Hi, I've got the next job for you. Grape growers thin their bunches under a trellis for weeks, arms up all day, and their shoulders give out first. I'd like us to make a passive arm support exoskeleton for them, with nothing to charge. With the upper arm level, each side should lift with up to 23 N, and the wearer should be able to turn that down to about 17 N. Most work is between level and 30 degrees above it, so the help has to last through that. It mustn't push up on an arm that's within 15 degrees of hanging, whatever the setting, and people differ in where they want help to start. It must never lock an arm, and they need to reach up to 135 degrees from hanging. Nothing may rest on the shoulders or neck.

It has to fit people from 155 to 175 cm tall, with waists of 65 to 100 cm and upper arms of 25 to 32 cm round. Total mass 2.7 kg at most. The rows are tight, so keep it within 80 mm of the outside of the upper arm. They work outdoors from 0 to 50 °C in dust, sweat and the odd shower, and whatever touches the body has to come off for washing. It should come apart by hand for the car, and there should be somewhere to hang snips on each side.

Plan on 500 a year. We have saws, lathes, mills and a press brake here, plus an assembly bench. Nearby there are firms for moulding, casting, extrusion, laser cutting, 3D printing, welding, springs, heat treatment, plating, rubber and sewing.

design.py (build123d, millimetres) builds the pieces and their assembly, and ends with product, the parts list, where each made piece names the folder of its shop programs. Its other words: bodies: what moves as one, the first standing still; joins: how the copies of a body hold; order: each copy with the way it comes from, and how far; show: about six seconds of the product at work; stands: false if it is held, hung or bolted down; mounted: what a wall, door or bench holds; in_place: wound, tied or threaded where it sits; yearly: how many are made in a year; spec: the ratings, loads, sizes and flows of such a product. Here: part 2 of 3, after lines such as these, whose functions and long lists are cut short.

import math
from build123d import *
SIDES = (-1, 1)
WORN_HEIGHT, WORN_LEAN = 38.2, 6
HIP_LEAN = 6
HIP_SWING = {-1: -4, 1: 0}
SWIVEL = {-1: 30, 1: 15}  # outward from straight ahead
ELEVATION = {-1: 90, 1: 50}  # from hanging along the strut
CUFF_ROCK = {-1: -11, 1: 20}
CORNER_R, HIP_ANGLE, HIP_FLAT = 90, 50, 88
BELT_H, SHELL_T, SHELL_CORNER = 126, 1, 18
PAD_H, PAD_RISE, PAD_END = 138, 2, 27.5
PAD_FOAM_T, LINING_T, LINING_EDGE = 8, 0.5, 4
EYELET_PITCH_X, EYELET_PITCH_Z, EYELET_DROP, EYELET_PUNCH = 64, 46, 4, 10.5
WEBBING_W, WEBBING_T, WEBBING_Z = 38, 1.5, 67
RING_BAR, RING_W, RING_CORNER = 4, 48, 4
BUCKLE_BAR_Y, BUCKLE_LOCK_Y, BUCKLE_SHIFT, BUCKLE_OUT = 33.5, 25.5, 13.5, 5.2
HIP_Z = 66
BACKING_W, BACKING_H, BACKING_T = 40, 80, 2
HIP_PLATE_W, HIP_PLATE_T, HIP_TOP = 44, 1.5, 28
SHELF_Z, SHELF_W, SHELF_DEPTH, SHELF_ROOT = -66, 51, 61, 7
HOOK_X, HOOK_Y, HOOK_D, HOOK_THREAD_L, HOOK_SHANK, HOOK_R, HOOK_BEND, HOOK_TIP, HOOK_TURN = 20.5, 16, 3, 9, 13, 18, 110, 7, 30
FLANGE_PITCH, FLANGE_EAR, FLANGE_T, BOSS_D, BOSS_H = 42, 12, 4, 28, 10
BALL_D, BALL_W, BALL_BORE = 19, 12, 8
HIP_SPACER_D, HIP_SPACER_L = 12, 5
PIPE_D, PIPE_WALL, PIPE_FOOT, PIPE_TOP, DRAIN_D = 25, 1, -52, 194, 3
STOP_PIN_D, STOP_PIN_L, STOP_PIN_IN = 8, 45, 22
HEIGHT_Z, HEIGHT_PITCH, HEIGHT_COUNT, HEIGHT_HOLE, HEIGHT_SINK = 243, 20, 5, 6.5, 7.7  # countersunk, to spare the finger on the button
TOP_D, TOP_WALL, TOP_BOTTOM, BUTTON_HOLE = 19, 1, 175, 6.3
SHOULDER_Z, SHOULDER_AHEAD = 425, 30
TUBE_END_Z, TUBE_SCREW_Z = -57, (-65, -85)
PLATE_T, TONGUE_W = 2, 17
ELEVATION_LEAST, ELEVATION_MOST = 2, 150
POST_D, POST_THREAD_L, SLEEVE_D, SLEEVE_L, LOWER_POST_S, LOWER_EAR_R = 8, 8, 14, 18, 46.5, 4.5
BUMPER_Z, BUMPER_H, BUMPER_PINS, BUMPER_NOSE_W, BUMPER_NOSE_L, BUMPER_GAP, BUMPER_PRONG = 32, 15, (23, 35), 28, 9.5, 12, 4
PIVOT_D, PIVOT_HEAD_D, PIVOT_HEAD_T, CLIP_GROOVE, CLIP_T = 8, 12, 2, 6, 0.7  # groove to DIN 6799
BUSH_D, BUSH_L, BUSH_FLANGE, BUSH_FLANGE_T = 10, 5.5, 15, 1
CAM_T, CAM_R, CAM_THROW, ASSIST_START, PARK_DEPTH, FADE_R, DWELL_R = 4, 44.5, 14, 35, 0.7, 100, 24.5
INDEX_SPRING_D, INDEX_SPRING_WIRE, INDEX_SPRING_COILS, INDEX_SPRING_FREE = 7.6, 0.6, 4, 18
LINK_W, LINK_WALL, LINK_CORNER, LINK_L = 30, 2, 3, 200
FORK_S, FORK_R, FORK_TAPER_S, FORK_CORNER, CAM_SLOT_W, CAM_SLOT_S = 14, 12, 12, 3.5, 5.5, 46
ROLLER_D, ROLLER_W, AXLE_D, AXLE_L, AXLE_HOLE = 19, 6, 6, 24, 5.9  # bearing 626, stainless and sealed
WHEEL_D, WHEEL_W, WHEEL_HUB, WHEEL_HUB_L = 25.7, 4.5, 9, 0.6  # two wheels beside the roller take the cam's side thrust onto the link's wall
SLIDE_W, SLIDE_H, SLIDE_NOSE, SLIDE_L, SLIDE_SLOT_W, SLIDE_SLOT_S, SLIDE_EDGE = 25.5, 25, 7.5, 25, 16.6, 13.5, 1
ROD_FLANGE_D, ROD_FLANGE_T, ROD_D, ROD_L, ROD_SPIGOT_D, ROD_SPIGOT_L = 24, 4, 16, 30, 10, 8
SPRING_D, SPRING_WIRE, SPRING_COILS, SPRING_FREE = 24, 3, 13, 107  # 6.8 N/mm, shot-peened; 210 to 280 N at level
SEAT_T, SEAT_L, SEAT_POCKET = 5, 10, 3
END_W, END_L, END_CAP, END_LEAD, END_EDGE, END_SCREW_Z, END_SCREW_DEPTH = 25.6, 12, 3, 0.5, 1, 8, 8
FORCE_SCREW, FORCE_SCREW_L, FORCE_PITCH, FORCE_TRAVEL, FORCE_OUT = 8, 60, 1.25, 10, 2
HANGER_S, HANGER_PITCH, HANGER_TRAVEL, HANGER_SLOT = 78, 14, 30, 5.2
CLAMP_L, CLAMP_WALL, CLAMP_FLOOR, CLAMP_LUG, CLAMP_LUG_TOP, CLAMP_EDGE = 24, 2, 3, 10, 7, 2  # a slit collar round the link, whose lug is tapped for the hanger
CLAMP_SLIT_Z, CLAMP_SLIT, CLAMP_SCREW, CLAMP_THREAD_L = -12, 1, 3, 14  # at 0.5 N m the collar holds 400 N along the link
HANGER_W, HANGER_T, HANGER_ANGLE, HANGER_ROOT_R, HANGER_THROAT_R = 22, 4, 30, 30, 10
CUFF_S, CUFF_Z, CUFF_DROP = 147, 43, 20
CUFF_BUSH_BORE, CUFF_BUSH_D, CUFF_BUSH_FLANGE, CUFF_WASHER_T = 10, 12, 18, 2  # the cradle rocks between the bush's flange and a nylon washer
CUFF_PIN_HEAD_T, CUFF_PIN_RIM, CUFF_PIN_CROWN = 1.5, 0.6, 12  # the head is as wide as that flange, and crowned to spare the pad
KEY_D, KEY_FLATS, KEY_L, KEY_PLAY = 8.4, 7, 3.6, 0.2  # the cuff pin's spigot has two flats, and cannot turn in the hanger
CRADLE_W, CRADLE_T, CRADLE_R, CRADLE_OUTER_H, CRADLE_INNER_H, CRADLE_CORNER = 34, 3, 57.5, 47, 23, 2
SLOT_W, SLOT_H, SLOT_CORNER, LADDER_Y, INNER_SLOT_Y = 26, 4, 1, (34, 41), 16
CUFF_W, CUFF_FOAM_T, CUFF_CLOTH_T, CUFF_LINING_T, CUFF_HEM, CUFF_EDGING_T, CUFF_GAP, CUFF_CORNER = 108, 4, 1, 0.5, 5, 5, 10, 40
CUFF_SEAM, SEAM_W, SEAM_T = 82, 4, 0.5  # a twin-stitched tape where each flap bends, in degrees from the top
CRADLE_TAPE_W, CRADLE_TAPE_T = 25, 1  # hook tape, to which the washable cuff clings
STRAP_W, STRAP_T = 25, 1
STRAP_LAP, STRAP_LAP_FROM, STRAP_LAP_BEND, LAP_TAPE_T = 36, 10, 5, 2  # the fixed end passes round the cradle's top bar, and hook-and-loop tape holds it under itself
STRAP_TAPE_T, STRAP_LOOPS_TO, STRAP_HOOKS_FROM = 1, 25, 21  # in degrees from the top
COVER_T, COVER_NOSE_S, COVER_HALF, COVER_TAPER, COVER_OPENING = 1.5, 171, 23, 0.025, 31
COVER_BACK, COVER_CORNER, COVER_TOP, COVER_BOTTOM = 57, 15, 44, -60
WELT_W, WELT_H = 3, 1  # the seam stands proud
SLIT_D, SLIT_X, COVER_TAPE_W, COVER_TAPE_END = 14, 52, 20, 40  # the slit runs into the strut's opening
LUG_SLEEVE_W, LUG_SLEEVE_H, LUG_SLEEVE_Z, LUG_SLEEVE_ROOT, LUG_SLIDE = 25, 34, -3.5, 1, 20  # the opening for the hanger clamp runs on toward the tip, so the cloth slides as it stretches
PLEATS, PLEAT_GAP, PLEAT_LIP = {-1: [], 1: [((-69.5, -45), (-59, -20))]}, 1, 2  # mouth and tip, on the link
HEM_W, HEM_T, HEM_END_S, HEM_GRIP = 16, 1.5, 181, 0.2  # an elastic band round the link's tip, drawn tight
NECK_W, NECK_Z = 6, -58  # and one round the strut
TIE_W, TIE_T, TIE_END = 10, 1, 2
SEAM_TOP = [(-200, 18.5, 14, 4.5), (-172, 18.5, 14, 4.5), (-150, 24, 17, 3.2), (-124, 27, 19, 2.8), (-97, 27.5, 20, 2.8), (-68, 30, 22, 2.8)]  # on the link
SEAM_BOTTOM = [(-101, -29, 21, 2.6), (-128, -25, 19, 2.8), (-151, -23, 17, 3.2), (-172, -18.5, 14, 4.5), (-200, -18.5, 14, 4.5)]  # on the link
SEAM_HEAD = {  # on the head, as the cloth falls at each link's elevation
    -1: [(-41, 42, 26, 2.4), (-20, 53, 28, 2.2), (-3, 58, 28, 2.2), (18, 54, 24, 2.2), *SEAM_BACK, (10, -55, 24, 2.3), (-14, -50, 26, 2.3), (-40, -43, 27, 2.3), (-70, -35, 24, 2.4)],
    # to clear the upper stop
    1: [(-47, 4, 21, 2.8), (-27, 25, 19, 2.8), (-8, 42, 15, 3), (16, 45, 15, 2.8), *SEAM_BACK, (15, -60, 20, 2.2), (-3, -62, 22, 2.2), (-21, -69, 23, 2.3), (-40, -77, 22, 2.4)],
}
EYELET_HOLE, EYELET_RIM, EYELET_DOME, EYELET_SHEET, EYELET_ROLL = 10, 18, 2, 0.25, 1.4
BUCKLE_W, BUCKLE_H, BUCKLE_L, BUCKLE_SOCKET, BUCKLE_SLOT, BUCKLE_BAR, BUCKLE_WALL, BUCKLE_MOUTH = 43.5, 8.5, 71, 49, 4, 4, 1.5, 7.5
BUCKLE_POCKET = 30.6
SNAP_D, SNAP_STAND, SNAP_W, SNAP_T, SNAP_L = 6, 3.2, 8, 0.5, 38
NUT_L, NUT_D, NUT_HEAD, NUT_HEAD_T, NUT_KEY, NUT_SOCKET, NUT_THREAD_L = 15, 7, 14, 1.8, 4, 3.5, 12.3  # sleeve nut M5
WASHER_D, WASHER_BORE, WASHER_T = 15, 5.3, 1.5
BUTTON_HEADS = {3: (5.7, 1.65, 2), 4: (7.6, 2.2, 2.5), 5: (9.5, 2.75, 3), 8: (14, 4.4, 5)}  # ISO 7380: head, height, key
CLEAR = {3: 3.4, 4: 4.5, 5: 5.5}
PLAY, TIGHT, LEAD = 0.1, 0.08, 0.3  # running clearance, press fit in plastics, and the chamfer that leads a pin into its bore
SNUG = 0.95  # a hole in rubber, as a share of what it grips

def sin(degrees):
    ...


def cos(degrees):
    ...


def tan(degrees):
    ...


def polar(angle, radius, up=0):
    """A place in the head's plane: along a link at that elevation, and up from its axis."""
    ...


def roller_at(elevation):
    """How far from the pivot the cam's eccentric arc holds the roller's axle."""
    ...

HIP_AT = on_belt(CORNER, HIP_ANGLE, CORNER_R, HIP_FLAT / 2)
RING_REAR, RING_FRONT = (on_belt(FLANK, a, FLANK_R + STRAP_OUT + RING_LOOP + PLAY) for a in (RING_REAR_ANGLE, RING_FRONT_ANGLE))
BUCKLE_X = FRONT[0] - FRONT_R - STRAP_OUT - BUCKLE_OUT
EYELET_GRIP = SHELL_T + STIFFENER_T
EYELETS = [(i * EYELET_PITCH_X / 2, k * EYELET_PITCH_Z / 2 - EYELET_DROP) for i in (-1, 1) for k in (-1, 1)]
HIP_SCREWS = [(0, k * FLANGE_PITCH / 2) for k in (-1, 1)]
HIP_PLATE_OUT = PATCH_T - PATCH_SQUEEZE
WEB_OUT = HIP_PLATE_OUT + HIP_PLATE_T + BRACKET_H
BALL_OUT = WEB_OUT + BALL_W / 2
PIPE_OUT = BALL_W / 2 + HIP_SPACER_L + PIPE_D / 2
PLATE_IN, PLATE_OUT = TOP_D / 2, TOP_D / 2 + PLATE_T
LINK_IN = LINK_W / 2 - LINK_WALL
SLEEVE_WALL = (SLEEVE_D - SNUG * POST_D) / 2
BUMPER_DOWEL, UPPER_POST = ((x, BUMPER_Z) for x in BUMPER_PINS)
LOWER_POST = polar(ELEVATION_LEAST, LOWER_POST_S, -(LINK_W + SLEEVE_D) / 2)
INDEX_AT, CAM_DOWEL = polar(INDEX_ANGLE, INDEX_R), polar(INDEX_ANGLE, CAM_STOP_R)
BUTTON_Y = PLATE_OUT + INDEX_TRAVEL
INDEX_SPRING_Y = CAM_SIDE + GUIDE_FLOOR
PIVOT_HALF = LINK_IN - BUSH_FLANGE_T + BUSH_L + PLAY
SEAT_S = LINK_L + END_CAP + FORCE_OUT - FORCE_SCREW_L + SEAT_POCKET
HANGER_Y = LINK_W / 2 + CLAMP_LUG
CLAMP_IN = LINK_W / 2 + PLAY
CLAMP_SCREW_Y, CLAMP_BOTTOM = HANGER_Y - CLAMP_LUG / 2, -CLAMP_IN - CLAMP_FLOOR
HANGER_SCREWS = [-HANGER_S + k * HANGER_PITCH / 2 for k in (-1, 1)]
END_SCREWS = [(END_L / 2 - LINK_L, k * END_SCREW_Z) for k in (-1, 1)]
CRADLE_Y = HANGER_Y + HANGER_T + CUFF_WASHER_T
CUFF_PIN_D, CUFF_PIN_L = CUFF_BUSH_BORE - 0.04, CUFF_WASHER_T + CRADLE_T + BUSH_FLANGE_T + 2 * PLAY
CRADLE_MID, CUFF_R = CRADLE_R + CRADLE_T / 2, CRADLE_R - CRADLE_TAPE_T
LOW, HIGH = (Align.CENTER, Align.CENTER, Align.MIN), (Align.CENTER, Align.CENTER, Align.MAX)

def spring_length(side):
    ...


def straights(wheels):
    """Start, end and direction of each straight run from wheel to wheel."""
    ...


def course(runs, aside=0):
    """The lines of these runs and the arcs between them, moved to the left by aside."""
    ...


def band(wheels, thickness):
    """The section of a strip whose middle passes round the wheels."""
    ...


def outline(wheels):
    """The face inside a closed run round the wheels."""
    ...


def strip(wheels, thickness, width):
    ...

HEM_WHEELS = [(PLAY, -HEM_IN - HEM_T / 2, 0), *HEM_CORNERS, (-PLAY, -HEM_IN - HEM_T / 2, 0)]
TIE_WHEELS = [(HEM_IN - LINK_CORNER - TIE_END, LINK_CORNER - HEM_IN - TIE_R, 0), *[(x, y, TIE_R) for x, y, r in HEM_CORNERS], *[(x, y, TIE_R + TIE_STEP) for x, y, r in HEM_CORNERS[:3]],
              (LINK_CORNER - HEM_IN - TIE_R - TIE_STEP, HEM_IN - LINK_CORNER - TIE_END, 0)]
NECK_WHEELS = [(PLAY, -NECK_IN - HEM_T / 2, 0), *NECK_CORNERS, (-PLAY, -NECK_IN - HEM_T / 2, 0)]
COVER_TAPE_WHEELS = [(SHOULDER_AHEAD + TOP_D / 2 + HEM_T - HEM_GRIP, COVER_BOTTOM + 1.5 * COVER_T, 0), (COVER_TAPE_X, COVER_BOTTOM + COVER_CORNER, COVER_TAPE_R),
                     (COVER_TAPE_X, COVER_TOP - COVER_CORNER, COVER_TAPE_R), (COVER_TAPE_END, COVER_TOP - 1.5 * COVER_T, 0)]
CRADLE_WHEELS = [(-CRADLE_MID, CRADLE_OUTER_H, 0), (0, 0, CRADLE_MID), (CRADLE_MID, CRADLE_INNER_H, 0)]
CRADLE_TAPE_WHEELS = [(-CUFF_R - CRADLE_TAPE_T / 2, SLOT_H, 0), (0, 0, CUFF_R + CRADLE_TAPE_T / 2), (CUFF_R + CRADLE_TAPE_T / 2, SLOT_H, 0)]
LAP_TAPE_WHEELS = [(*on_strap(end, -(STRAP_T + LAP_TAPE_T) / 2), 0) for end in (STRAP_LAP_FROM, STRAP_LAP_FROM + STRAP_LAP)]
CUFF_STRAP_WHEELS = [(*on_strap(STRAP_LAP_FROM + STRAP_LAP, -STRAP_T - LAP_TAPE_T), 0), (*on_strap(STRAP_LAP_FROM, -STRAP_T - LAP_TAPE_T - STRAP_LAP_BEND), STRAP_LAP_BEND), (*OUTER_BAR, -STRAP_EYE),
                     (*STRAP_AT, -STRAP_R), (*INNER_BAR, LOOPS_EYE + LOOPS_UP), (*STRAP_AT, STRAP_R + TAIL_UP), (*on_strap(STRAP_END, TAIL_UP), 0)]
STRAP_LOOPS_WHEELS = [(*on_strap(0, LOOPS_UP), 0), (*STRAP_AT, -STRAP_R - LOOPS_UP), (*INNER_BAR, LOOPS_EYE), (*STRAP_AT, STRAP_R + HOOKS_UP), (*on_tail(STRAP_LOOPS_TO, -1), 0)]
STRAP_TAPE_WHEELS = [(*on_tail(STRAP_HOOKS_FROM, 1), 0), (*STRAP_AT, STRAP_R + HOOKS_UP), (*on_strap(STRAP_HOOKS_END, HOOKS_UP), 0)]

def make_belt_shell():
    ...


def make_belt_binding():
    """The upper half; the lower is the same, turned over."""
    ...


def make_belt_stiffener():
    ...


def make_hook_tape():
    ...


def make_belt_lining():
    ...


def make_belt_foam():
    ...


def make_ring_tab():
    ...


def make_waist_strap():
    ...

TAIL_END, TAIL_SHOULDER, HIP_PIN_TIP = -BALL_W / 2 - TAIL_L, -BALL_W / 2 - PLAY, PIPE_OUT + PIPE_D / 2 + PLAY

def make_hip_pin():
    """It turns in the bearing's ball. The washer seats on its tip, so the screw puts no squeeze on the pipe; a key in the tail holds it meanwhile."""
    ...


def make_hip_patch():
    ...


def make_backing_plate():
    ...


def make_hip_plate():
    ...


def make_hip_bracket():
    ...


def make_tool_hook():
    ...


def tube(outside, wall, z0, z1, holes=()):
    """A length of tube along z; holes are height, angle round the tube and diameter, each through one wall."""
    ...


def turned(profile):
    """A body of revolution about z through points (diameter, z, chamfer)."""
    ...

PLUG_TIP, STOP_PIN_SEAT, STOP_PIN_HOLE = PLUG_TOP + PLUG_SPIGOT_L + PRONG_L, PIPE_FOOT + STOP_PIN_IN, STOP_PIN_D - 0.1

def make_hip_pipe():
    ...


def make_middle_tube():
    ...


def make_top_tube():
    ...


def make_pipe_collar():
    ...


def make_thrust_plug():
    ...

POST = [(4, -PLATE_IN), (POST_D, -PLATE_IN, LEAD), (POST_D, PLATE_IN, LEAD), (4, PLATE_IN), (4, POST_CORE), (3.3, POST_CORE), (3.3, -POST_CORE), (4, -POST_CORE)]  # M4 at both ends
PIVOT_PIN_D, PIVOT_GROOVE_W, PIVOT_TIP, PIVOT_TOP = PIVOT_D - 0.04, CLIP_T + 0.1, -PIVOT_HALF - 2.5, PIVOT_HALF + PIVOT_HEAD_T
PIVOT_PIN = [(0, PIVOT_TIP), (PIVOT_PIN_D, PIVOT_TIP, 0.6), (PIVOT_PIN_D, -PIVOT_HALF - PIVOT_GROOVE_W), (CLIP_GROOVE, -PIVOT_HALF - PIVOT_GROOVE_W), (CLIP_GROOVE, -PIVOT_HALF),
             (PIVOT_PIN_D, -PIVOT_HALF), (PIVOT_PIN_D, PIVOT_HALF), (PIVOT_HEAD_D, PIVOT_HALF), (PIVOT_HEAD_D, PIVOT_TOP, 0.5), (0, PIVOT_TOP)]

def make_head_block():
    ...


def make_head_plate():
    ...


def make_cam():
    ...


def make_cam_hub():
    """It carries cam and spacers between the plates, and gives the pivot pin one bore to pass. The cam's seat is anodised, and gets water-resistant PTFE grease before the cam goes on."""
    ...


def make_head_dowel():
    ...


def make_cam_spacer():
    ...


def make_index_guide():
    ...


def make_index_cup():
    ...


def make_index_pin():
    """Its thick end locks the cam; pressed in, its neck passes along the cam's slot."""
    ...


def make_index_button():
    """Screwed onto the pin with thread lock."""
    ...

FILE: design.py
def make_index_spring():
    return tube(INDEX_SPRING_D, INDEX_SPRING_WIRE, 0, BUTTON_Y - INDEX_SPRING_Y)


def make_stop_post():
    return turned(POST)


def make_stop_buffer():
    return tube(SLEEVE_D, SLEEVE_WALL, -SLEEVE_L / 2, SLEEVE_L / 2)


STRUCK = Plane(polar(ELEVATION_MOST, 0, LINK_W / 2), x_dir=polar(ELEVATION_MOST, 1), z_dir=polar(ELEVATION_MOST, 0, 1))  # the link's top at its highest


def bumper_gap():
    """The room between the bumper's prongs."""
    with BuildPart() as gap:
        with Locations(STRUCK):
            Box(4 * BUMPER_Z, BUMPER_GAP, 2 * BUMPER_PRONG)
    return gap.part


def make_stop_bumper():
    with BuildPart() as bumper:
        with BuildSketch() as side:
            with Locations((0, BUMPER_Z)):
                SlotCenterToCenter(2 * UPPER_POST[0], BUMPER_H)
        extrude(amount=BUMPER_NOSE_W / 2, both=True)
        split(bisect_by=STRUCK.offset(BUMPER_NOSE_L), keep=Keep.BOTTOM)
        extrude(side.sketch, PLATE_IN - PLAY, both=True)
        split(bisect_by=STRUCK)
        add(bumper_gap(), mode=Mode.SUBTRACT)
        with Locations(BUMPER_DOWEL, UPPER_POST):
            Cylinder(SNUG * POST_D / 2, BUMPER_NOSE_W, mode=Mode.SUBTRACT)
    return bumper.part


def make_pivot_pin():
    return turned(PIVOT_PIN)


# Link
FORK_WHEELS = [(-FORK_TAPER_S, -LINK_W / 2, 0), (0, 0, FORK_R), (-FORK_TAPER_S, LINK_W / 2, 0)]
ROD = [(0, -ROD_SPIGOT_L), (ROD_SPIGOT_D + TIGHT, -ROD_SPIGOT_L, 0.6), (ROD_SPIGOT_D + TIGHT, 0), (ROD_FLANGE_D, 0), (ROD_FLANGE_D, ROD_FLANGE_T), (ROD_D, ROD_FLANGE_T),
       (ROD_D, ROD_FLANGE_T + ROD_L, 2), (0, ROD_FLANGE_T + ROD_L)]
WHEEL_IN, WHEEL_BORE = ROLLER_W / 2 + PLAY, AXLE_D + PLAY
WHEEL = [(WHEEL_BORE, 0), (WHEEL_HUB, 0), (WHEEL_HUB, WHEEL_HUB_L), (WHEEL_D, WHEEL_HUB_L, LEAD), (WHEEL_D, WHEEL_HUB_L + WHEEL_W, LEAD), (WHEEL_BORE, WHEEL_HUB_L + WHEEL_W, LEAD)]
SEAT_D, SEAT_BORE = 2 * LINK_IN - 1, FORCE_SCREW + 0.5
SEAT = [(SEAT_BORE, 0, LEAD), (SEAT_D, 0, 0.5), (SEAT_D, SEAT_T), (ROD_D, SEAT_T), (ROD_D, SEAT_T + SEAT_L, 2), (0, SEAT_T + SEAT_L), (0, SEAT_POCKET), (SEAT_BORE, SEAT_POCKET)]


def make_arm_link():
    with BuildPart() as link:
        with BuildSketch(Plane.YZ.offset(-LINK_L)):
            RectangleRounded(LINK_W, LINK_W, LINK_CORNER)
            RectangleRounded(2 * LINK_IN, 2 * LINK_IN, LINK_CORNER - LINK_WALL, mode=Mode.SUBTRACT)
        extrude(amount=LINK_L + LINK_W / 2)
        with BuildSketch(Plane.XZ):  # the fork's rounded cheeks
            with BuildLine():
                add(course(straights(FORK_WHEELS)))
                Polyline(FORK_WHEELS[2][:2], (-FORK_TAPER_S, LINK_W), (LINK_W, LINK_W), (LINK_W, -LINK_W), (-FORK_TAPER_S, -LINK_W), FORK_WHEELS[0][:2])
            make_face()
            Circle(BUSH_D / 2)
        extrude(amount=LINK_W, both=True, mode=Mode.SUBTRACT)
        with BuildSketch():  # room for the head and the cam
            with Locations((LINK_W - FORK_S, 0)):
                RectangleRounded(2 * LINK_W, 2 * LINK_IN, FORK_CORNER)
            SlotOverall(2 * CAM_SLOT_S, CAM_SLOT_W)
        extrude(amount=LINK_W, both=True, mode=Mode.SUBTRACT)
        with BuildSketch(Plane.XZ):
            with Locations(*END_SCREWS):
                Circle(CLEAR[4] / 2)
        extrude(amount=-LINK_W, mode=Mode.SUBTRACT)
    return link.part


def make_roller_slide():
    with BuildPart() as slide:
        with Locations(((SLIDE_NOSE - SLIDE_L) / 2, 0)):
            Box(SLIDE_NOSE + SLIDE_L, SLIDE_W, SLIDE_H)
        chamfer(slide.edges().filter_by(Axis.X), SLIDE_EDGE)
        Box(2 * SLIDE_SLOT_S, SLIDE_SLOT_W, SLIDE_H, mode=Mode.SUBTRACT)
        with Locations(Plane.ZX.offset(SLIDE_W / 2)):
            CounterSinkHole(AXLE_HOLE / 2, AXLE_D / 2 + LEAD, counter_sink_angle=90)
        with Locations(Plane.YZ.offset(-SLIDE_L)):
            Cylinder(ROD_SPIGOT_D / 2, ROD_SPIGOT_L + 1, align=LOW, mode=Mode.SUBTRACT)
            Cone(ROD_SPIGOT_D / 2 + LEAD, ROD_SPIGOT_D / 2, LEAD, align=LOW, mode=Mode.SUBTRACT)
    return slide.part


def make_guide_wheel():
    """Its hub bears on the roller's inner ring only."""
    return turned(WHEEL)


def make_push_rod():
    return turned(ROD)


def make_left_spring():
    return tube(SPRING_D, SPRING_WIRE, 0, spring_length(-1))


def make_right_spring():
    return tube(SPRING_D, SPRING_WIRE, 0, spring_length(1))


def make_spring_seat():
    return turned(SEAT)


def make_end_block():
    with BuildPart() as block:
        with BuildSketch(Plane.YZ.offset(-LINK_L)):
            RectangleRounded(END_W, END_W, LINK_WALL)
        extrude(amount=END_L)
        chamfer(block.faces().sort_by(Axis.X)[-1].edges(), END_LEAD)
        with BuildSketch(Plane.YZ.offset(-LINK_L)):
            RectangleRounded(LINK_W, LINK_W, LINK_CORNER)
        extrude(amount=-END_CAP)
        chamfer(block.faces().sort_by(Axis.X)[0].edges(), END_EDGE)
        with Locations(Plane.YZ.offset(-LINK_L)):
            Hole(FORCE_SCREW / 2)
        with Locations(*[Plane((x, END_W / 2, z), z_dir=(0, 1, 0)) for x, z in END_SCREWS]):
            Cylinder(4 / 2, END_SCREW_DEPTH, align=HIGH, mode=Mode.SUBTRACT)  # M4
            Cylinder(3.3 / 2, END_SCREW_DEPTH + 3, align=HIGH, mode=Mode.SUBTRACT)
    return block.part


# Hanger and cuff
CLAMP_OUT, CLAMP_CORNER = CLAMP_IN + CLAMP_WALL, LINK_CORNER + PLAY + CLAMP_WALL
CLAMP_WHEELS = [(CLAMP_CORNER - CLAMP_OUT, CLAMP_OUT - CLAMP_CORNER, CLAMP_CORNER), (CLAMP_CORNER - CLAMP_OUT, CLAMP_BOTTOM + CLAMP_CORNER, CLAMP_CORNER),
                (HANGER_Y - CLAMP_EDGE, CLAMP_BOTTOM + CLAMP_EDGE, CLAMP_EDGE), (HANGER_Y - CLAMP_EDGE, CLAMP_LUG_TOP, CLAMP_EDGE), (CLAMP_OUT - CLAMP_CORNER, CLAMP_OUT - CLAMP_CORNER, CLAMP_CORNER)]
CUFF_PIN = [(5, -KEY_L), (KEY_D, -KEY_L, LEAD), (KEY_D, 0), (CUFF_PIN_D, 0), (CUFF_PIN_D, CUFF_PIN_L), (CUFF_BUSH_FLANGE, CUFF_PIN_L), (CUFF_BUSH_FLANGE, CUFF_PIN_L + CUFF_PIN_RIM),
            (CUFF_PIN_CROWN, CUFF_PIN_L + CUFF_PIN_HEAD_T), (5, CUFF_PIN_L + CUFF_PIN_HEAD_T)]  # M5 through


def make_hanger_clamp():
    """Along z, with its lug toward +x."""
    with BuildPart() as clamp:
        with BuildSketch():
            add(outline(CLAMP_WHEELS))
            RectangleRounded(2 * CLAMP_IN, 2 * CLAMP_IN, LINK_CORNER + PLAY, mode=Mode.SUBTRACT)
        extrude(amount=CLAMP_L / 2, both=True)
        chamfer([edge for face in clamp.faces().filter_by(Plane.XY) for edge in face.inner_wires()[0].edges()], LEAD)
        with Locations((0, CLAMP_SLIT_Z)):
            Box(HANGER_Y, CLAMP_SLIT, CLAMP_L, align=(Align.MIN, Align.CENTER, Align.CENTER), mode=Mode.SUBTRACT)
        with Locations(*[Plane((0, 0, x + HANGER_S), z_dir=(1, 0, 0)) for x in HANGER_SCREWS]):
            Cylinder(5 / 2, HANGER_Y, align=LOW, mode=Mode.SUBTRACT)  # M5
        with Locations(Plane((CLAMP_SCREW_Y, CLAMP_BOTTOM, 0), z_dir=(0, 1, 0))):
            Cylinder(CLEAR[CLAMP_SCREW] / 2, CLAMP_SLIT_Z - CLAMP_BOTTOM, align=LOW, mode=Mode.SUBTRACT)
            Cylinder(CLAMP_SCREW / 2, CLAMP_THREAD_L, align=LOW, mode=Mode.SUBTRACT)  # M3
            Cylinder(2.5 / 2, CLAMP_THREAD_L + 2, align=LOW, mode=Mode.SUBTRACT)
    return clamp.part


def make_cuff_hanger():
    edge, root = HANGER_W / 2, HANGER_W / 2 + HANGER_ROOT_R
    root_x = (CUFF_Z - root) / tan(HANGER_ANGLE) + root / sin(HANGER_ANGLE) - CUFF_S
    toe, heel = (k * (HANGER_PITCH / 2 + HANGER_TRAVEL) - HANGER_S for k in (-1, 1))
    throat = Vector(toe, 0) + polar(90 + HANGER_ANGLE, edge + HANGER_THROAT_R)
    with BuildSketch() as keyhole:
        Circle((KEY_D + KEY_PLAY) / 2)
        Rectangle(2 * KEY_D, KEY_FLATS + KEY_PLAY, mode=Mode.INTERSECT)
    with BuildPart() as hanger:
        with BuildSketch():
            add(outline([(-CUFF_S, CUFF_Z, edge), (throat.X, throat.Y, -HANGER_THROAT_R), (toe, 0, edge), (heel, 0, edge), (root_x, root, -HANGER_ROOT_R)]))
            with Locations((-HANGER_S, 0)):
                SlotCenterToCenter(HANGER_PITCH + 2 * HANGER_TRAVEL, HANGER_SLOT, mode=Mode.SUBTRACT)
            add(Pos(-CUFF_S, CUFF_Z) * keyhole.sketch, mode=Mode.SUBTRACT)
        extrude(amount=HANGER_T)
    return hanger.part


def make_cuff_pin():
    with BuildPart() as pin:
        add(turned(CUFF_PIN))
        with GridLocations(0, KEY_FLATS + KEY_D, 1, 2):
            Box(KEY_D, KEY_D, KEY_L, align=HIGH, mode=Mode.SUBTRACT)
    return pin.part


def make_cuff_cradle():
    with BuildPart() as cradle:
        extrude(band(CRADLE_WHEELS, CRADLE_T), CRADLE_W / 2, dir=(0, 0, 1), both=True)
        fillet(cradle.edges().filter_by(Axis.X), CRADLE_CORNER)
        with BuildSketch(Plane.YZ.offset(-CRADLE_MID)):
            with Locations(*[(y, 0) for y in LADDER_Y]):
                RectangleRounded(SLOT_H, SLOT_W, SLOT_CORNER)
            with Locations((CUFF_DROP, 0)):
                Circle(CUFF_BUSH_D / 2)
        with BuildSketch(Plane.YZ.offset(CRADLE_MID)):
            with Locations((INNER_SLOT_Y, 0)):
                RectangleRounded(SLOT_H, SLOT_W, SLOT_CORNER)
        extrude(amount=CRADLE_T, both=True, mode=Mode.SUBTRACT)
    return cradle.part


CUFF_ROUND = 70  # degrees of each flap's rounded corner
CUFF_CLOTH_R, CUFF_FOAM_R = CUFF_R - CUFF_CLOTH_T / 2, CUFF_R - CUFF_CLOTH_T - CUFF_FOAM_T / 2
CUFF_LINING_R = CUFF_FOAM_R - (CUFF_FOAM_T + CUFF_LINING_T) / 2
CUFF_EDGING_R = CUFF_R - (CUFF_CLOTH_T + CUFF_FOAM_T + CUFF_LINING_T) / 2


def cuff_wrap(radius, thickness, inset):
    """A layer round the arm, open at the top between two flaps with rounded corners."""
    corner, half = CUFF_CORNER - inset, CUFF_W / 2 - inset
    root = CUFF_GAP + math.degrees((corner * sin(CUFF_ROUND) + inset) / radius)

    def section(angle, wide):
        return Plane((radius * sin(angle), radius * cos(angle), 0), x_dir=(sin(angle), cos(angle), 0), z_dir=(cos(angle), -sin(angle), 0)) * Face.make_rect(thickness, 2 * wide)

    with BuildPart() as wrap:
        revolve(section(-root, half), Axis.Z, 360 - 2 * root)
        for s in SIDES:
            steps = [k * sin(CUFF_ROUND) / 10 for k in range(11)]
            loft([section(s * (root - math.degrees(corner * u / radius)), half - corner * (1 - math.sqrt(1 - u * u))) for u in steps])
    return wrap.part


def make_cuff_pad():
    return cuff_wrap(CUFF_FOAM_R, CUFF_FOAM_T, CUFF_HEM)


def make_cuff_lining():
    return cuff_wrap(CUFF_LINING_R, CUFF_LINING_T, CUFF_HEM)


def make_cuff_cloth():
    return cuff_wrap(CUFF_CLOTH_R, CUFF_CLOTH_T, CUFF_HEM)


def make_cuff_binding():
    with BuildPart() as binding:
        add(cuff_wrap(CUFF_EDGING_R, CUFF_EDGING_T, 0))
        add(cuff_wrap(CUFF_EDGING_R, CUFF_EDGING_T + 1, CUFF_HEM), mode=Mode.SUBTRACT)
    return binding.part


def make_cuff_seam_tape():
    with BuildPart() as tape:
        with BuildSketch():
            Rectangle(SEAM_W, CUFF_W - 2 * CUFF_HEM)
        extrude(amount=SEAM_T)
    return tape.part


def make_cradle_tape():
    return strip(CRADLE_TAPE_WHEELS, CRADLE_TAPE_T, CRADLE_TAPE_W)


def make_cuff_strap():
    return strip(CUFF_STRAP_WHEELS, STRAP_T, STRAP_W)


def make_strap_tape():
    return strip(STRAP_TAPE_WHEELS, STRAP_TAPE_T, STRAP_W)


def make_strap_loops():
    return strip(STRAP_LOOPS_WHEELS, STRAP_TAPE_T, STRAP_W)


def make_lap_tape():
    """Hooks on the strap and loops on its fixed end, closed."""
    return strip(LAP_TAPE_WHEELS, LAP_TAPE_T, STRAP_W)


# Cover, in the link's plane with z across it
def head_to_link(side, x, z):
    turn = ELEVATION[side] - 90
    return x * cos(turn) - z * sin(turn), x * sin(turn) + z * cos(turn)


def cover_form(side, less):
    """The cover's outside, less so much all over; it runs on past the nose, and past the clamp's lug."""
    seam = SEAM_TOP + [(*head_to_link(side, x, z), run, full) for x, z, run, full in SEAM_HEAD[side]] + SEAM_BOTTOM

    def section(angle, proud=0):
        points = []
        for k, (x, y, run, full) in enumerate(seam):
            before, after = seam[max(k - 1, 0)], seam[min(k + 1, len(seam) - 1)]
            inward = Vector(after[1] - before[1], before[0] - after[0]).normalized()
            size = (abs(cos(angle)) ** full + sin(angle) ** full) ** (1 / full)
            u, v = abs(cos(angle)) / size, sin(angle) / size
            normal = Vector(u ** (full - 1) / run, v ** (full - 1) / COVER_HALF).normalized()
            p = Vector(x, y) + inward * (run * (1 - u) + less * normal.X - proud)
            points.append(Vector(p.X, p.Y, (COVER_HALF + COVER_TAPER * p.X) * v - less * normal.Y))
        return Wire([Edge.make_spline(points, parameters=list(range(len(points)))), Edge.make_line(points[-1], points[0])])

    welt_foot = Pos(0, 0, WELT_W / 2) * section(0)
    with BuildPart() as form:
        add(Solid.make_loft([section(0, WELT_H), welt_foot]))
        add(Solid.make_loft([welt_foot, *[section(angle) for angle in (14, 28, 42, 56, 72, 90)]]))
        mirror(about=Plane.XY)
        for pleat in PLEATS[side]:
            with BuildSketch():
                SlotArc(Edge.make_line(*pleat), PLEAT_GAP + 2 * less)
            extrude(amount=LINK_W, both=True, mode=Mode.SUBTRACT)
            fillet(form.edges(Select.NEW), PLEAT_LIP - less)
        with BuildSketch(Plane.XY.offset(side * LINK_IN)):
            with Locations((-HANGER_S - LUG_SLIDE / 2, LUG_SLEEVE_Z)):
                RectangleRounded(LUG_SLEEVE_W + LUG_SLIDE + 2 * (COVER_T - less), LUG_SLEEVE_H + 2 * (COVER_T - less), 2 * COVER_T - less)
        extrude(amount=side * (HANGER_Y - PLAY - LINK_IN + less))
        if less:
            fillet(form.edges(Select.NEW), LUG_SLEEVE_ROOT)
    return form.part


def cover_punches(side):
    """The strut's opening and the slit: where each starts, which way it runs, its diameter and its depth."""
    up = Vector(head_to_link(side, 0, 1))
    return [(Vector(head_to_link(side, x, COVER_BOTTOM - NECK_W)), up, d, depth) for x, d, depth in ((SHOULDER_AHEAD, COVER_OPENING, 30), (SLIT_X, SLIT_D, 120))]


def cover(side):
    with BuildPart() as bag:
        add(cover_form(side, 0))
        add(cover_form(side, COVER_T), mode=Mode.SUBTRACT)
        split(bisect_by=Plane.YZ.offset(-COVER_NOSE_S))
        for start, way, d, depth in cover_punches(side):
            with Locations(Plane(start, z_dir=way)):
                Cylinder(d / 2, depth, align=LOW, mode=Mode.SUBTRACT)
    return bag.part


def make_left_cover():
    return cover(-1)


def make_right_cover():
    return cover(1)


def make_cover_tape():
    return strip(COVER_TAPE_WHEELS, COVER_T, COVER_TAPE_W)


def make_cover_hem():
    return strip(HEM_WHEELS, HEM_T, HEM_W)


def make_stow_tie():
    return strip(TIE_WHEELS, TIE_T, TIE_W)


def make_cover_neck():
    return strip(NECK_WHEELS, HEM_T, NECK_W)


# Bought parts
def ring(outside, bore, height):
    return tube(outside, (outside - bore) / 2, 0, height)

def button_screw(d, length):  # ISO 7380
    head, high, key = BUTTON_HEADS[d]
    with BuildPart() as screw:
        with BuildSketch(Plane.XZ):
            with BuildLine():
                Polyline((0.32 * head, high), (0, high), (0, -length), (0.4 * d, -length), (d / 2, 0.1 * d - length), (d / 2, 0), (head / 2, 0), (head / 2, 0.15 * high))
                RadiusArc((head / 2, 0.15 * high), (0.32 * head, high), -head / 2)
            make_face()
        revolve(axis=Axis.Z)
        with BuildSketch(Plane.XY.offset(high)):
            RegularPolygon(key / 2, 6, major_radius=False)
        extrude(amount=-0.6 * high, mode=Mode.SUBTRACT)
    return screw.part


def make_sleeve_nut():
    with BuildPart() as part:
        Cylinder(NUT_HEAD / 2, NUT_HEAD_T, align=LOW)
        fillet(part.edges().group_by(Axis.Z)[-1], 0.6 * NUT_HEAD_T)
        Cylinder(NUT_D / 2, NUT_L, align=HIGH)
        chamfer(part.edges().group_by(Axis.Z)[0], LEAD)
        with Locations((0, 0, -NUT_L)):  # M5, closed under the socket
            Cylinder(5 / 2, NUT_THREAD_L, align=LOW, mode=Mode.SUBTRACT)
        with BuildSketch(Plane.XY.offset(NUT_HEAD_T)):
            RegularPolygon(NUT_KEY / 2, 6, major_radius=False)
        extrude(amount=-NUT_SOCKET, mode=Mode.SUBTRACT)
    return part.part


def nut(d, flats, high):
    with BuildPart() as part:
        with BuildSketch():
            RegularPolygon(flats / 2, 6, major_radius=False)
        extrude(amount=high)
        Hole(d / 2)
    return part.part


def dowel(d, length):
    return turned([(0, 0), (d, 0, d / 10), (d, length, d / 10), (0, length)])


def make_e_clip():  # DIN 6799
    with BuildPart() as clip:
        with BuildSketch():
            Circle(CLIP_GROOVE)
            Circle(CLIP_GROOVE / 2, mode=Mode.SUBTRACT)
            Polygon((0, -2.6), (CLIP_GROOVE / 2, -2.6), (CLIP_GROOVE, -3.6), (CLIP_GROOVE, 3.6), (CLIP_GROOVE / 2, 2.6), (0, 2.6), align=None, mode=Mode.SUBTRACT)
        extrude(amount=CLIP_T)
    return clip.part


def flanged_bush(bore, outside, flange, length):
    end = BUSH_FLANGE_T - length
    return turned([(bore, end), (outside, end, 0.5), (outside, 0), (flange, 0), (flange, BUSH_FLANGE_T), (bore, BUSH_FLANGE_T, LEAD)])


def make_pivot_bush():
    return flanged_bush(PIVOT_D, BUSH_D, BUSH_FLANGE, BUSH_L)


def make_cuff_bush():
    return flanged_bush(CUFF_BUSH_BORE, CUFF_BUSH_D, CUFF_BUSH_FLANGE, CRADLE_T + BUSH_FLANGE_T)


def make_hip_bearing_housing():
    with BuildPart() as housing:
        extrude(outline([(*HIP_SCREWS[0], FLANGE_EAR / 2), (0, 0, BOSS_D / 2 + 1), (*HIP_SCREWS[1], FLANGE_EAR / 2), (0, 0, BOSS_D / 2 + 1)]), FLANGE_T, dir=(0, 0, 1))
        Cylinder(BOSS_D / 2, BOSS_H, align=LOW)
        fillet(housing.edges().sort_by(Axis.Z)[-1], 2)
        with Locations(*HIP_SCREWS):
            Hole(CLEAR[5] / 2)
        with Locations((0, 0, BALL_W / 2)):
            Sphere(BALL_D / 2 + PLAY / 2, mode=Mode.SUBTRACT)
        Cylinder(BALL_D / 2 + 1, 2, align=LOW, mode=Mode.SUBTRACT)
    return housing.part


def make_hip_bearing_ball():
    with BuildPart() as ball:
        Sphere(BALL_D / 2)
        Box(BALL_D, BALL_D, BALL_W, mode=Mode.INTERSECT)
        Hole(BALL_BORE / 2)
    return ball.part


def make_strap_ring():
    span = math.dist(RING_REAR, RING_FRONT)
    with BuildPart() as loop:
        with BuildSketch():
            RectangleRounded(span + RING_BAR, RING_W + RING_BAR, RING_CORNER + RING_BAR)
            RectangleRounded(span - RING_BAR, RING_W - RING_BAR, RING_CORNER, mode=Mode.SUBTRACT)
        extrude(amount=RING_BAR / 2, both=True)
        fillet(loop.faces().filter_by(Plane.XY).edges(), 0.45 * RING_BAR)
    return loop.part


def make_eyelet():
    wide, back = (EYELET_RIM - EYELET_HOLE) / 4, -EYELET_GRIP - EYELET_SHEET
    with BuildPart() as eyelet:
        with BuildSketch(Plane.XZ):
            with Locations((EYELET_HOLE / 2 + wide, 0)):  # the domed flange
                Ellipse(wide, EYELET_DOME)
                Ellipse(wide - EYELET_SHEET, EYELET_DOME - EYELET_SHEET, mode=Mode.SUBTRACT)
                Rectangle(2 * EYELET_RIM, EYELET_RIM, align=(Align.CENTER, Align.MAX), mode=Mode.SUBTRACT)
        revolve(axis=Axis.Z)
        with BuildSketch(Plane.XZ):
            with Locations((EYELET_HOLE / 2 + EYELET_ROLL / 2, back)):  # the tube's end, rolled over the washer
                Circle(EYELET_ROLL / 2)
                Circle(EYELET_ROLL / 2 - EYELET_SHEET * 0.8, mode=Mode.SUBTRACT)
                Rectangle(2 * EYELET_RIM, EYELET_RIM, align=(Align.CENTER, Align.MIN), mode=Mode.SUBTRACT)
            with Locations((EYELET_HOLE / 2, back)):
                Rectangle(EYELET_SHEET, -back, align=(Align.MIN, Align.MIN))
        revolve(axis=Axis.Z)
    return eyelet.part


def make_eyelet_washer():
    return tube(EYELET_RIM, (EYELET_RIM - EYELET_HOLE) / 2 - EYELET_SHEET - 0.05, -EYELET_GRIP - EYELET_SHEET, -EYELET_GRIP)


def make_buckle_socket():
    deep = BUCKLE_POCKET
    with BuildPart() as socket:
        with BuildSketch():
            with Locations((-BUCKLE_SOCKET / 2, 0)):
                RectangleRounded(BUCKLE_SOCKET, BUCKLE_W, 0.1 * BUCKLE_W)
            for side in (-1, 1):  # bays where fingers reach the prongs
                with Locations((-BUCKLE_MOUTH - 0.45 * (deep - BUCKLE_MOUTH), side * BUCKLE_W * 0.62)):
                    Ellipse(0.42 * (deep - BUCKLE_MOUTH), 0.27 * BUCKLE_W, mode=Mode.SUBTRACT)
        extrude(amount=BUCKLE_H)
        with BuildSketch(Plane.XZ):  # side view: thinner towards the strap
            Polygon((0, 0), (0, BUCKLE_H), (-deep * 0.7, BUCKLE_H), (-BUCKLE_SOCKET, 0.72 * BUCKLE_H), (-BUCKLE_SOCKET, 0.28 * BUCKLE_H), (-deep * 0.7, 0), align=None)
        extrude(amount=BUCKLE_W, both=True, mode=Mode.INTERSECT)
        fillet(socket.faces().sort_by(Axis.Z)[-1].edges() + socket.faces().sort_by(Axis.Z)[0].edges(), 0.06 * BUCKLE_H)
        with Locations((-deep / 2, 0, BUCKLE_H / 2)):
            Box(deep, 0.84 * BUCKLE_W, BUCKLE_H - 2 * BUCKLE_WALL, mode=Mode.SUBTRACT)
        with Locations((-BUCKLE_MOUTH - 0.43 * (deep - BUCKLE_MOUTH), 0, BUCKLE_H / 2)):  # the windows at the sides
            Box(0.86 * (deep - BUCKLE_MOUTH), BUCKLE_W + 1, BUCKLE_H - 2 * BUCKLE_WALL, mode=Mode.SUBTRACT)
        with Locations(*[(BUCKLE_BAR + BUCKLE_SLOT / 2 + k * (BUCKLE_BAR + BUCKLE_SLOT) - BUCKLE_SOCKET, 0) for k in (0, 1)]):
            Box(BUCKLE_SLOT, WEBBING_W + 1, 3 * BUCKLE_H, mode=Mode.SUBTRACT)
    return socket.part


def make_buckle_plug():
    tip, base = BUCKLE_POCKET - 1, BUCKLE_L - BUCKLE_SOCKET
    arm, thick = 0.42 * BUCKLE_W - 0.2, 0.09 * BUCKLE_W
    with BuildPart() as plug:
        with BuildSketch(Plane.XY.offset(BUCKLE_WALL + 0.2)):
            for side in (-1, 1):  # prongs, each with a shoulder behind the socket's mouth
                with BuildLine():
                    Polyline((1, side * (arm - thick)), (1, side * arm), (-BUCKLE_MOUTH - 0.2, side * arm), (-BUCKLE_MOUTH - 0.2, side * BUCKLE_W / 2))
                    Spline((-BUCKLE_MOUTH - 0.2, side * BUCKLE_W / 2), (-0.5 * (BUCKLE_MOUTH + tip), side * 0.47 * BUCKLE_W), (-tip, side * 0.24 * BUCKLE_W))
                    Polyline((-tip, side * 0.24 * BUCKLE_W), (-tip, side * 0.17 * BUCKLE_W), (-0.5 * (BUCKLE_MOUTH + tip), side * (arm - thick)), (1, side * (arm - thick)))
                make_face()
            with Locations((1 - tip * 0.42, 0)):
                Rectangle(tip * 0.84, 0.12 * BUCKLE_W)  # the guide between them
        extrude(amount=BUCKLE_H - 2 * BUCKLE_WALL - 0.4)
        with BuildSketch(Plane.XZ):  # side view of the half that stays outside
            Polygon((0.1, 0), (0.1, BUCKLE_H), (0.2 * base, BUCKLE_H), (base, 0.7 * BUCKLE_H), (base, 0.3 * BUCKLE_H), (0.2 * base, 0), align=None)
        extrude(amount=BUCKLE_W / 2, both=True)
        fillet(plug.edges().group_by(Axis.X)[-1].filter_by(Axis.Z), 0.1 * BUCKLE_W)
        with Locations(*[(base - BUCKLE_BAR - BUCKLE_SLOT / 2 - k * (BUCKLE_BAR + BUCKLE_SLOT), 0) for k in (0, 1)]):
            Box(BUCKLE_SLOT, WEBBING_W + 1, 3 * BUCKLE_H, mode=Mode.SUBTRACT)
    return plug.part


SNAP_SEAT = math.sqrt((TOP_D - 2 * TOP_WALL) ** 2 - SNAP_W ** 2) / 2 - 0.05  # the leaf's edges bear on the bore


def make_snap_spring():
    z, flat = SNAP_SEAT - SNAP_T / 2, SNAP_D / 2 + 2
    back = flat + SNAP_T / 2 - SNAP_L
    with BuildPart() as leaf:
        with BuildSketch(Plane.XZ):
            with BuildLine():
                FilletPolyline((flat, z), (-flat, z), (back, 2.4), (back, -2.4), (-flat, -z), (flat, -z), radius=1.8)
            trace(line_width=SNAP_T)
        extrude(amount=SNAP_W / 2, both=True)
        fillet(leaf.faces().sort_by(Axis.X)[-2:].edges().filter_by(Axis.Z), 0.3 * SNAP_W)
    return leaf.part


def make_snap_button():
    with BuildPart() as button:
        with Locations((0, 0, SNAP_SEAT)):
            Cylinder(SNAP_D / 2, TOP_D / 2 + SNAP_STAND - SNAP_SEAT, align=LOW)
        fillet(button.faces().sort_by(Axis.Z)[-1].edges(), 0.3 * SNAP_D)
    return button.part


# Where each link stands
WORN = Pos(0, 0, WORN_HEIGHT) * Rot(0, WORN_LEAN, 0)
UPRIGHT = Rot(90, 0, 0)  # stands a flat piece in the plane of x and z


def hip(s):
    return WORN * Pos(HIP_AT[0], -s * HIP_AT[1], HIP_Z) * Rot(0, 0, 90 + s * HIP_ANGLE)


def ball(s):
    return hip(s) * Pos(0, -BALL_OUT, 0) * Rot(HIP_LEAN, 0, 0) * Rot(0, -s * HIP_SWING[s], 0)


def pipe(s):
    return ball(s) * Pos(0, -PIPE_OUT, 0)


def strut(s):
    return pipe(s) * Rot(0, 0, -90 - s * (HIP_ANGLE + SWIVEL[s]))


def head(s):
    return strut(s) * Pos(-SHOULDER_AHEAD, 0, SHOULDER_Z)


def link(s):
    return head(s) * Rot(0, ELEVATION[s] - 90, 0)


def slide(s):
    return link(s) * Pos(-roller_at(ELEVATION[s]), 0, 0)


def cuff(s):
    """At the middle of the arm: x toward the body, y up, z along the arm."""
    return link(s) * Pos(-CUFF_S, 0, CUFF_Z) * Rot(0, CUFF_ROCK[s], 0) * Plane((0, -s * (CRADLE_Y + CRADLE_T + CRADLE_R), -CUFF_DROP), x_dir=(0, -s, 0), z_dir=(-s, 0, 0)).location


def across(toward, y, x=0, z=0):
    """Turns a piece's z toward +y or -y, so far out from the middle plane."""
    return Pos(x, toward * y, z) * Rot(-90 * toward, 0, 0)


def along(toward, x):
    """Turns a piece's z toward +x or -x."""
    return Pos(x, 0, 0) * Rot(0, 90 * toward, 0)


def flipped(s):
    """The right side uses the left side's piece, turned over."""
    return Rot(90 + 90 * s, 0, 0)


def at(frame, *point):
    return [round(v, 3) for v in (frame * Pos(*point)).position]


def way(frame, *direction):
    return [round(v, 6) for v in (frame * Pos(*direction)).position - frame.position]


def copies(name, side, each=1):
    """The names of one side's copies of a piece."""
    return [f"{name}-{each * (side > 0) + k + 1}" for k in range(each)]


if __name__ == "__main__":
    belt = WORN * Pos(0, 0, BELT_H / 2)
    waist = WORN * Pos(0, 0, WEBBING_Z)
    buckle = waist * Plane((BUCKLE_X + BUCKLE_H / 2, BUCKLE_SHIFT, 0), x_dir=(0, 1, 0), z_dir=(-1, 0, 0)).location
    ring_way = Vector(RING_FRONT) - Vector(RING_REAR)
    ring_place = Plane(Vector(RING_REAR) + ring_way / 2, x_dir=ring_way, z_dir=(-ring_way.Y, ring_way.X, 0)).location
    hook_places = [hip(s) * Pos(s * HOOK_X, -HIP_PLATE_OUT - HOOK_Y, SHELF_Z) * Rot(0, 0, -90 - s * (90 - HOOK_TURN)) for s in SIDES]
    binding, tab, strap_ring, tape, eyelet, eyelet_washer = make_belt_binding(), make_ring_tab(), make_strap_ring(), make_hook_tape(), make_eyelet(), make_eyelet_washer()
    patch, backing, hip_plate, bracket, hook = make_hip_patch(), make_backing_plate(), make_hip_plate(), make_hip_bracket(), make_tool_hook()
    housing, bearing_ball, hip_pin, hip_spacer = make_hip_bearing_housing(), make_hip_bearing_ball(), make_hip_pin(), ring(HIP_SPACER_D, BALL_BORE + 2 * PLAY, HIP_SPACER_L)
    sleeve_nut, hip_screw, hook_nut, stop_pin = make_sleeve_nut(), button_screw(5, 16), nut(HOOK_D, 5.5, 2.4), dowel(STOP_PIN_D, STOP_PIN_L)
    hip_pipe, collar, plug, middle_tube, top_tube = make_hip_pipe(), make_pipe_collar(), make_thrust_plug(), make_middle_tube(), make_top_tube()
    snap, snap_spring, bumper, hub, head_dowel = make_snap_button(), make_snap_spring(), make_stop_bumper(), make_cam_hub(), make_head_dowel()
    block, plate, cam, spacer, post, buffer = make_head_block(), make_head_plate(), make_cam(), make_cam_spacer(), make_stop_post(), make_stop_buffer()
    guide, cup, index_pin, index_button, index_spring = make_index_guide(), make_index_cup(), make_index_pin(), make_index_button(), make_index_spring()
    pivot_pin, clip, bush, m4 = make_pivot_pin(), make_e_clip(), make_pivot_bush(), button_screw(4, 8)
    arm_link, roller_slide, rod, seat, end_block, force_screw = make_arm_link(), make_roller_slide(), make_push_rod(), make_spring_seat(), make_end_block(), button_screw(FORCE_SCREW, FORCE_SCREW_L)
    roller_inner, roller_outer, axle = ring(10.2, AXLE_D, ROLLER_W), ring(ROLLER_D, 10.3, ROLLER_W), dowel(AXLE_D, AXLE_L)
    wheel, clamp, clamp_screw, hanger = make_guide_wheel(), make_hanger_clamp(), button_screw(CLAMP_SCREW, 12), make_cuff_hanger()
    cuff_pin, m5, washer, glide = make_cuff_pin(), button_screw(5, 12), ring(WASHER_D, WASHER_BORE, WASHER_T), ring(20, 10.5, CUFF_WASHER_T)
    cradle, cuff_pad, cuff_lining, cuff_cloth, cuff_strap = make_cuff_cradle(), make_cuff_pad(), make_cuff_lining(), make_cuff_cloth(), make_cuff_strap()
    cuff_binding, seam_tape, cradle_tape, strap_tape = make_cuff_binding(), make_cuff_seam_tape(), make_cradle_tape(), make_strap_tape()
    cuff_bush, strap_loops, lap_tape, stow_tie = make_cuff_bush(), make_strap_loops(), make_lap_tape(), make_stow_tie()
    hem, neck, cover_tape, waist_strap = make_cover_hem(), make_cover_neck(), make_cover_tape(), make_waist_strap()
    assembly = Compound(children=[
        belt * make_belt_shell(),  # Belt shell-1
        *[belt * flipped(s) * binding for s in SIDES],  # Belt binding
        belt * make_belt_stiffener(),  # Belt stiffener-1
        WORN * Pos(0, 0, PAD_RISE) * make_belt_lining(),  # Belt lining-1
        WORN * Pos(0, 0, PAD_RISE + (PAD_H - LINING_EDGE) / 2) * make_belt_foam(),  # Belt foam-1
        *[hip(s) * across(1, EYELET_GRIP, k * EYELET_PITCH_X / 2) * tape for s in SIDES for k in (-1, 1)],  # Hook tape
        *[hip(s) * across(-1, 0, x, z) * eyelet for s in SIDES for x, z in EYELETS],  # Eyelet
        *[hip(s) * across(-1, 0, x, z) * eyelet_washer for s in SIDES for x, z in EYELETS],  # Eyelet washer
        *[waist * flipped(s) * tab for s in SIDES],  # Ring tab
        *[waist * flipped(s) * ring_place * strap_ring for s in SIDES],  # Strap ring
        *[waist * flipped(s) * waist_strap for s in SIDES],  # Waist strap
        buckle * make_buckle_socket(),  # Buckle socket-1
        buckle * make_buckle_plug(),  # Buckle plug-1
        *[hip(s) * across(1, EYELET_GRIP) * backing for s in SIDES],  # Backing plate
        *[hip(s) * across(1, EYELET_GRIP + BACKING_T, x, z) * sleeve_nut for s in SIDES for x, z in HIP_SCREWS],  # Hip sleeve nut
        *[hip(s) * UPRIGHT * patch for s in SIDES],  # Hip patch
        *[hip(s) * Pos(0, -HIP_PLATE_OUT, 0) * hip_plate for s in SIDES],  # Hip plate
        *[hip(s) * Pos(0, -HIP_PLATE_OUT - HIP_PLATE_T, 0) * bracket for s in SIDES],  # Hip bracket
        *[hip(s) * across(-1, WEB_OUT) * housing for s in SIDES],  # Hip bearing housing
        *[hip(s) * across(-1, WEB_OUT + FLANGE_T, x, z) * hip_screw for s in SIDES for x, z in HIP_SCREWS],  # Hip screw, thread lock
        *[place * Pos(0, 0, 3.5) * hook for place in hook_places],  # Tool hook
        *[place * Pos(0, 0, z) * hook_nut for place in hook_places for z in (0, -HIP_PLATE_T - 2.4)],  # Hook nut
        *[ball(s) * across(-1, 0) * bearing_ball for s in SIDES],  # Hip bearing ball
        *[ball(s) * across(-1, 0) * hip_pin for s in SIDES],  # Hip pin
        *[ball(s) * across(-1, BALL_W / 2) * hip_spacer for s in SIDES],  # Hip spacer
        *[ball(s) * across(-1, HIP_PIN_TIP) * washer for s in SIDES],  # Hip washer
        *[ball(s) * across(-1, HIP_PIN_TIP + WASHER_T) * m5 for s in SIDES],  # Hip pin screw, thread lock
        *[pipe(s) * hip_pipe for s in SIDES],  # Hip pipe
        *[pipe(s) * plug for s in SIDES],  # Thrust plug
        *[pipe(s) * Pos(0, 0, STOP_PIN_SEAT - STOP_PIN_L) * stop_pin for s in SIDES],  # Hip stop pin
        *[pipe(s) * Pos(0, 0, PIPE_TOP) * collar for s in SIDES],  # Pipe collar
        *[strut(s) * middle_tube for s in SIDES],  # Middle tube
        *[strut(s) * top_tube for s in SIDES],  # Top tube
        *[strut(s) * Pos(0, 0, HEIGHT_Z) * Rot(0, 90, 0) * snap for s in SIDES],  # Snap button
        *[strut(s) * Pos(0, 0, HEIGHT_Z) * Rot(0, 90, 0) * snap_spring for s in SIDES],  # Snap spring
        *[head(s) * Pos(SHOULDER_AHEAD, 0, TUBE_END_Z) * block for s in SIDES],  # Head block
        *[head(s) * Pos(0, k * s * (PLATE_IN + PLATE_T / 2) + PLATE_T / 2, 0) * UPRIGHT * plate for s in SIDES for k in (-1, 1)],  # Head plate
        *[head(s) * across(k * s, PLATE_OUT, SHOULDER_AHEAD, z) * m4 for s in SIDES for k in (-1, 1) for z in TUBE_SCREW_Z],  # Tube screw, thread lock
        *[head(s) * across(s, 0, *place) * post for s in SIDES for place in (LOWER_POST, UPPER_POST)],  # Stop post
        *[head(s) * across(s, 0, *LOWER_POST) * buffer for s in SIDES],  # Stop buffer
        *[head(s) * UPRIGHT * bumper for s in SIDES],  # Stop bumper
        *[head(s) * across(s, 0, *place) * head_dowel for s in SIDES for place in (BUMPER_DOWEL, CAM_DOWEL)],  # Head dowel
        *[head(s) * across(k * s, PLATE_OUT, *place) * m4 for s in SIDES for k in (-1, 1) for place in (LOWER_POST, UPPER_POST)],  # Post screw, thread lock
        *[head(s) * across(s, 0) * hub for s in SIDES],  # Cam hub
        *[head(s) * Pos(0, CAM_T / 2, 0) * UPRIGHT * cam for s in SIDES],  # Cam
        *[head(s) * across(k * s, 0) * spacer for s in SIDES for k in (-1, 1)],  # Cam spacer
        *[head(s) * across(-s, 0, *INDEX_AT) * guide for s in SIDES],  # Index guide
        *[head(s) * across(s, 0, *INDEX_AT) * cup for s in SIDES],  # Index cup
        *[head(s) * across(s, 0, *INDEX_AT) * index_pin for s in SIDES],  # Index pin
        *[head(s) * across(s, 0, *INDEX_AT) * index_button for s in SIDES],  # Index button
        *[head(s) * across(s, INDEX_SPRING_Y, *INDEX_AT) * index_spring for s in SIDES],  # Index spring
        *[head(s) * across(s, 0) * pivot_pin for s in SIDES],  # Pivot pin
        *[head(s) * across(-s, PIVOT_HALF + (PIVOT_GROOVE_W - CLIP_T) / 2) * clip for s in SIDES],  # Pivot clip
        *[link(s) * flipped(s) * arm_link for s in SIDES],  # Arm link
        *[link(s) * across(-k * s, -LINK_IN) * bush for s in SIDES for k in (-1, 1)],  # Pivot bush
        *[slide(s) * roller_slide for s in SIDES],  # Roller slide
        *[slide(s) * across(1, -AXLE_L / 2) * axle for s in SIDES],  # Roller axle
        *[slide(s) * across(1, -ROLLER_W / 2) * roller_inner for s in SIDES],  # Roller inner ring
        *[slide(s) * across(1, -ROLLER_W / 2) * roller_outer for s in SIDES],  # Roller outer ring
        *[slide(s) * across(k * s, WHEEL_IN) * wheel for s in SIDES for k in (-1, 1)],  # Guide wheel
        *[slide(s) * along(-1, -SLIDE_L) * rod for s in SIDES],  # Push rod
        slide(-1) * along(-1, -SLIDE_L - ROD_FLANGE_T) * make_left_spring(),  # Left spring-1
        slide(1) * along(-1, -SLIDE_L - ROD_FLANGE_T) * make_right_spring(),  # Right spring-1
        *[link(s) * along(1, -SEAT_S) * seat for s in SIDES],  # Spring seat
        *[link(s) * along(-1, SEAT_POCKET - SEAT_S - FORCE_SCREW_L) * force_screw for s in SIDES],  # Force screw, thread lock
        *[link(s) * flipped(s) * end_block for s in SIDES],  # End block
        *[link(s) * across(-s, LINK_W / 2, x, z) * m4 for s in SIDES for x, z in END_SCREWS],  # End screw, thread lock
        *[link(s) * Plane((-HANGER_S, 0, 0), x_dir=(0, -s, 0), z_dir=(-s, 0, 0)).location * clamp for s in SIDES],  # Hanger clamp
        *[link(s) * Pos(-HANGER_S, -s * CLAMP_SCREW_Y, CLAMP_BOTTOM) * flipped(1) * clamp_screw for s in SIDES],  # Clamp screw, thread lock
        *[link(s) * Pos(0, -s * (HANGER_Y + HANGER_T / 2) + HANGER_T / 2, 0) * UPRIGHT * hanger for s in SIDES],  # Cuff hanger
        *[link(s) * across(-s, HANGER_Y + HANGER_T, x) * m5 for s in SIDES for x in HANGER_SCREWS],  # Hanger screw, thread lock
        *[link(s) * across(-s, HANGER_Y + HANGER_T, -CUFF_S, CUFF_Z) * cuff_pin for s in SIDES],  # Cuff pin
        *[link(s) * across(-s, HANGER_Y + HANGER_T, -CUFF_S, CUFF_Z) * glide for s in SIDES],  # Cuff glide washer
        *[link(s) * across(s, -HANGER_Y, -CUFF_S, CUFF_Z) * washer for s in SIDES],  # Cuff washer
        *[link(s) * across(s, WASHER_T - HANGER_Y, -CUFF_S, CUFF_Z) * m5 for s in SIDES],  # Cuff screw, thread lock
        *[cuff(s) * cradle for s in SIDES],  # Cuff cradle
        *[cuff(s) * Pos(0, CUFF_DROP, 0) * along(1, -CRADLE_R) * cuff_bush for s in SIDES],  # Cuff bush
        *[cuff(s) * cradle_tape for s in SIDES],  # Cradle tape
        *[cuff(s) * cuff_cloth for s in SIDES],  # Cuff cloth
        *[cuff(s) * cuff_pad for s in SIDES],  # Cuff pad
        *[cuff(s) * cuff_lining for s in SIDES],  # Cuff lining
        *[cuff(s) * cuff_binding for s in SIDES],  # Cuff binding
        *[cuff(s) * Rot(0, 0, k * CUFF_SEAM) * across(1, CUFF_R) * seam_tape for s in SIDES for k in (-1, 1)],  # Cuff seam tape
        *[cuff(s) * cuff_strap for s in SIDES],  # Cuff strap
        *[cuff(s) * strap_tape for s in SIDES],  # Strap tape
        *[cuff(s) * strap_loops for s in SIDES],  # Strap loops
        *[cuff(s) * lap_tape for s in SIDES],  # Lap tape
        *[link(s) * Pos(HEM_W / 2 - HEM_END_S, 0, 0) * Plane.YZ.location * hem for s in SIDES],  # Cover hem
        *[link(s) * Pos(-COVER_NOSE_S - PLAY - TIE_W / 2, 0, 0) * Plane.YZ.location * stow_tie for s in SIDES],  # Stow tie
        *[head(s) * Pos(SHOULDER_AHEAD, 0, NECK_Z) * neck for s in SIDES],  # Cover neck
        *[head(s) * UPRIGHT * cover_tape for s in SIDES],  # Cover tape
        link(-1) * UPRIGHT * make_left_cover(),  # Left cover-1
        link(1) * UPRIGHT * make_right_cover(),  # Right cover-1
    ])


def made(material, finish, *names, **more):
    return {name: {"folder": name.lower().replace(" ", "_"), "material": material, "finish": finish, **more} for name in names}


def bought(what, *names, **more):
    return {name: {"bought": what, **more} for name in names}
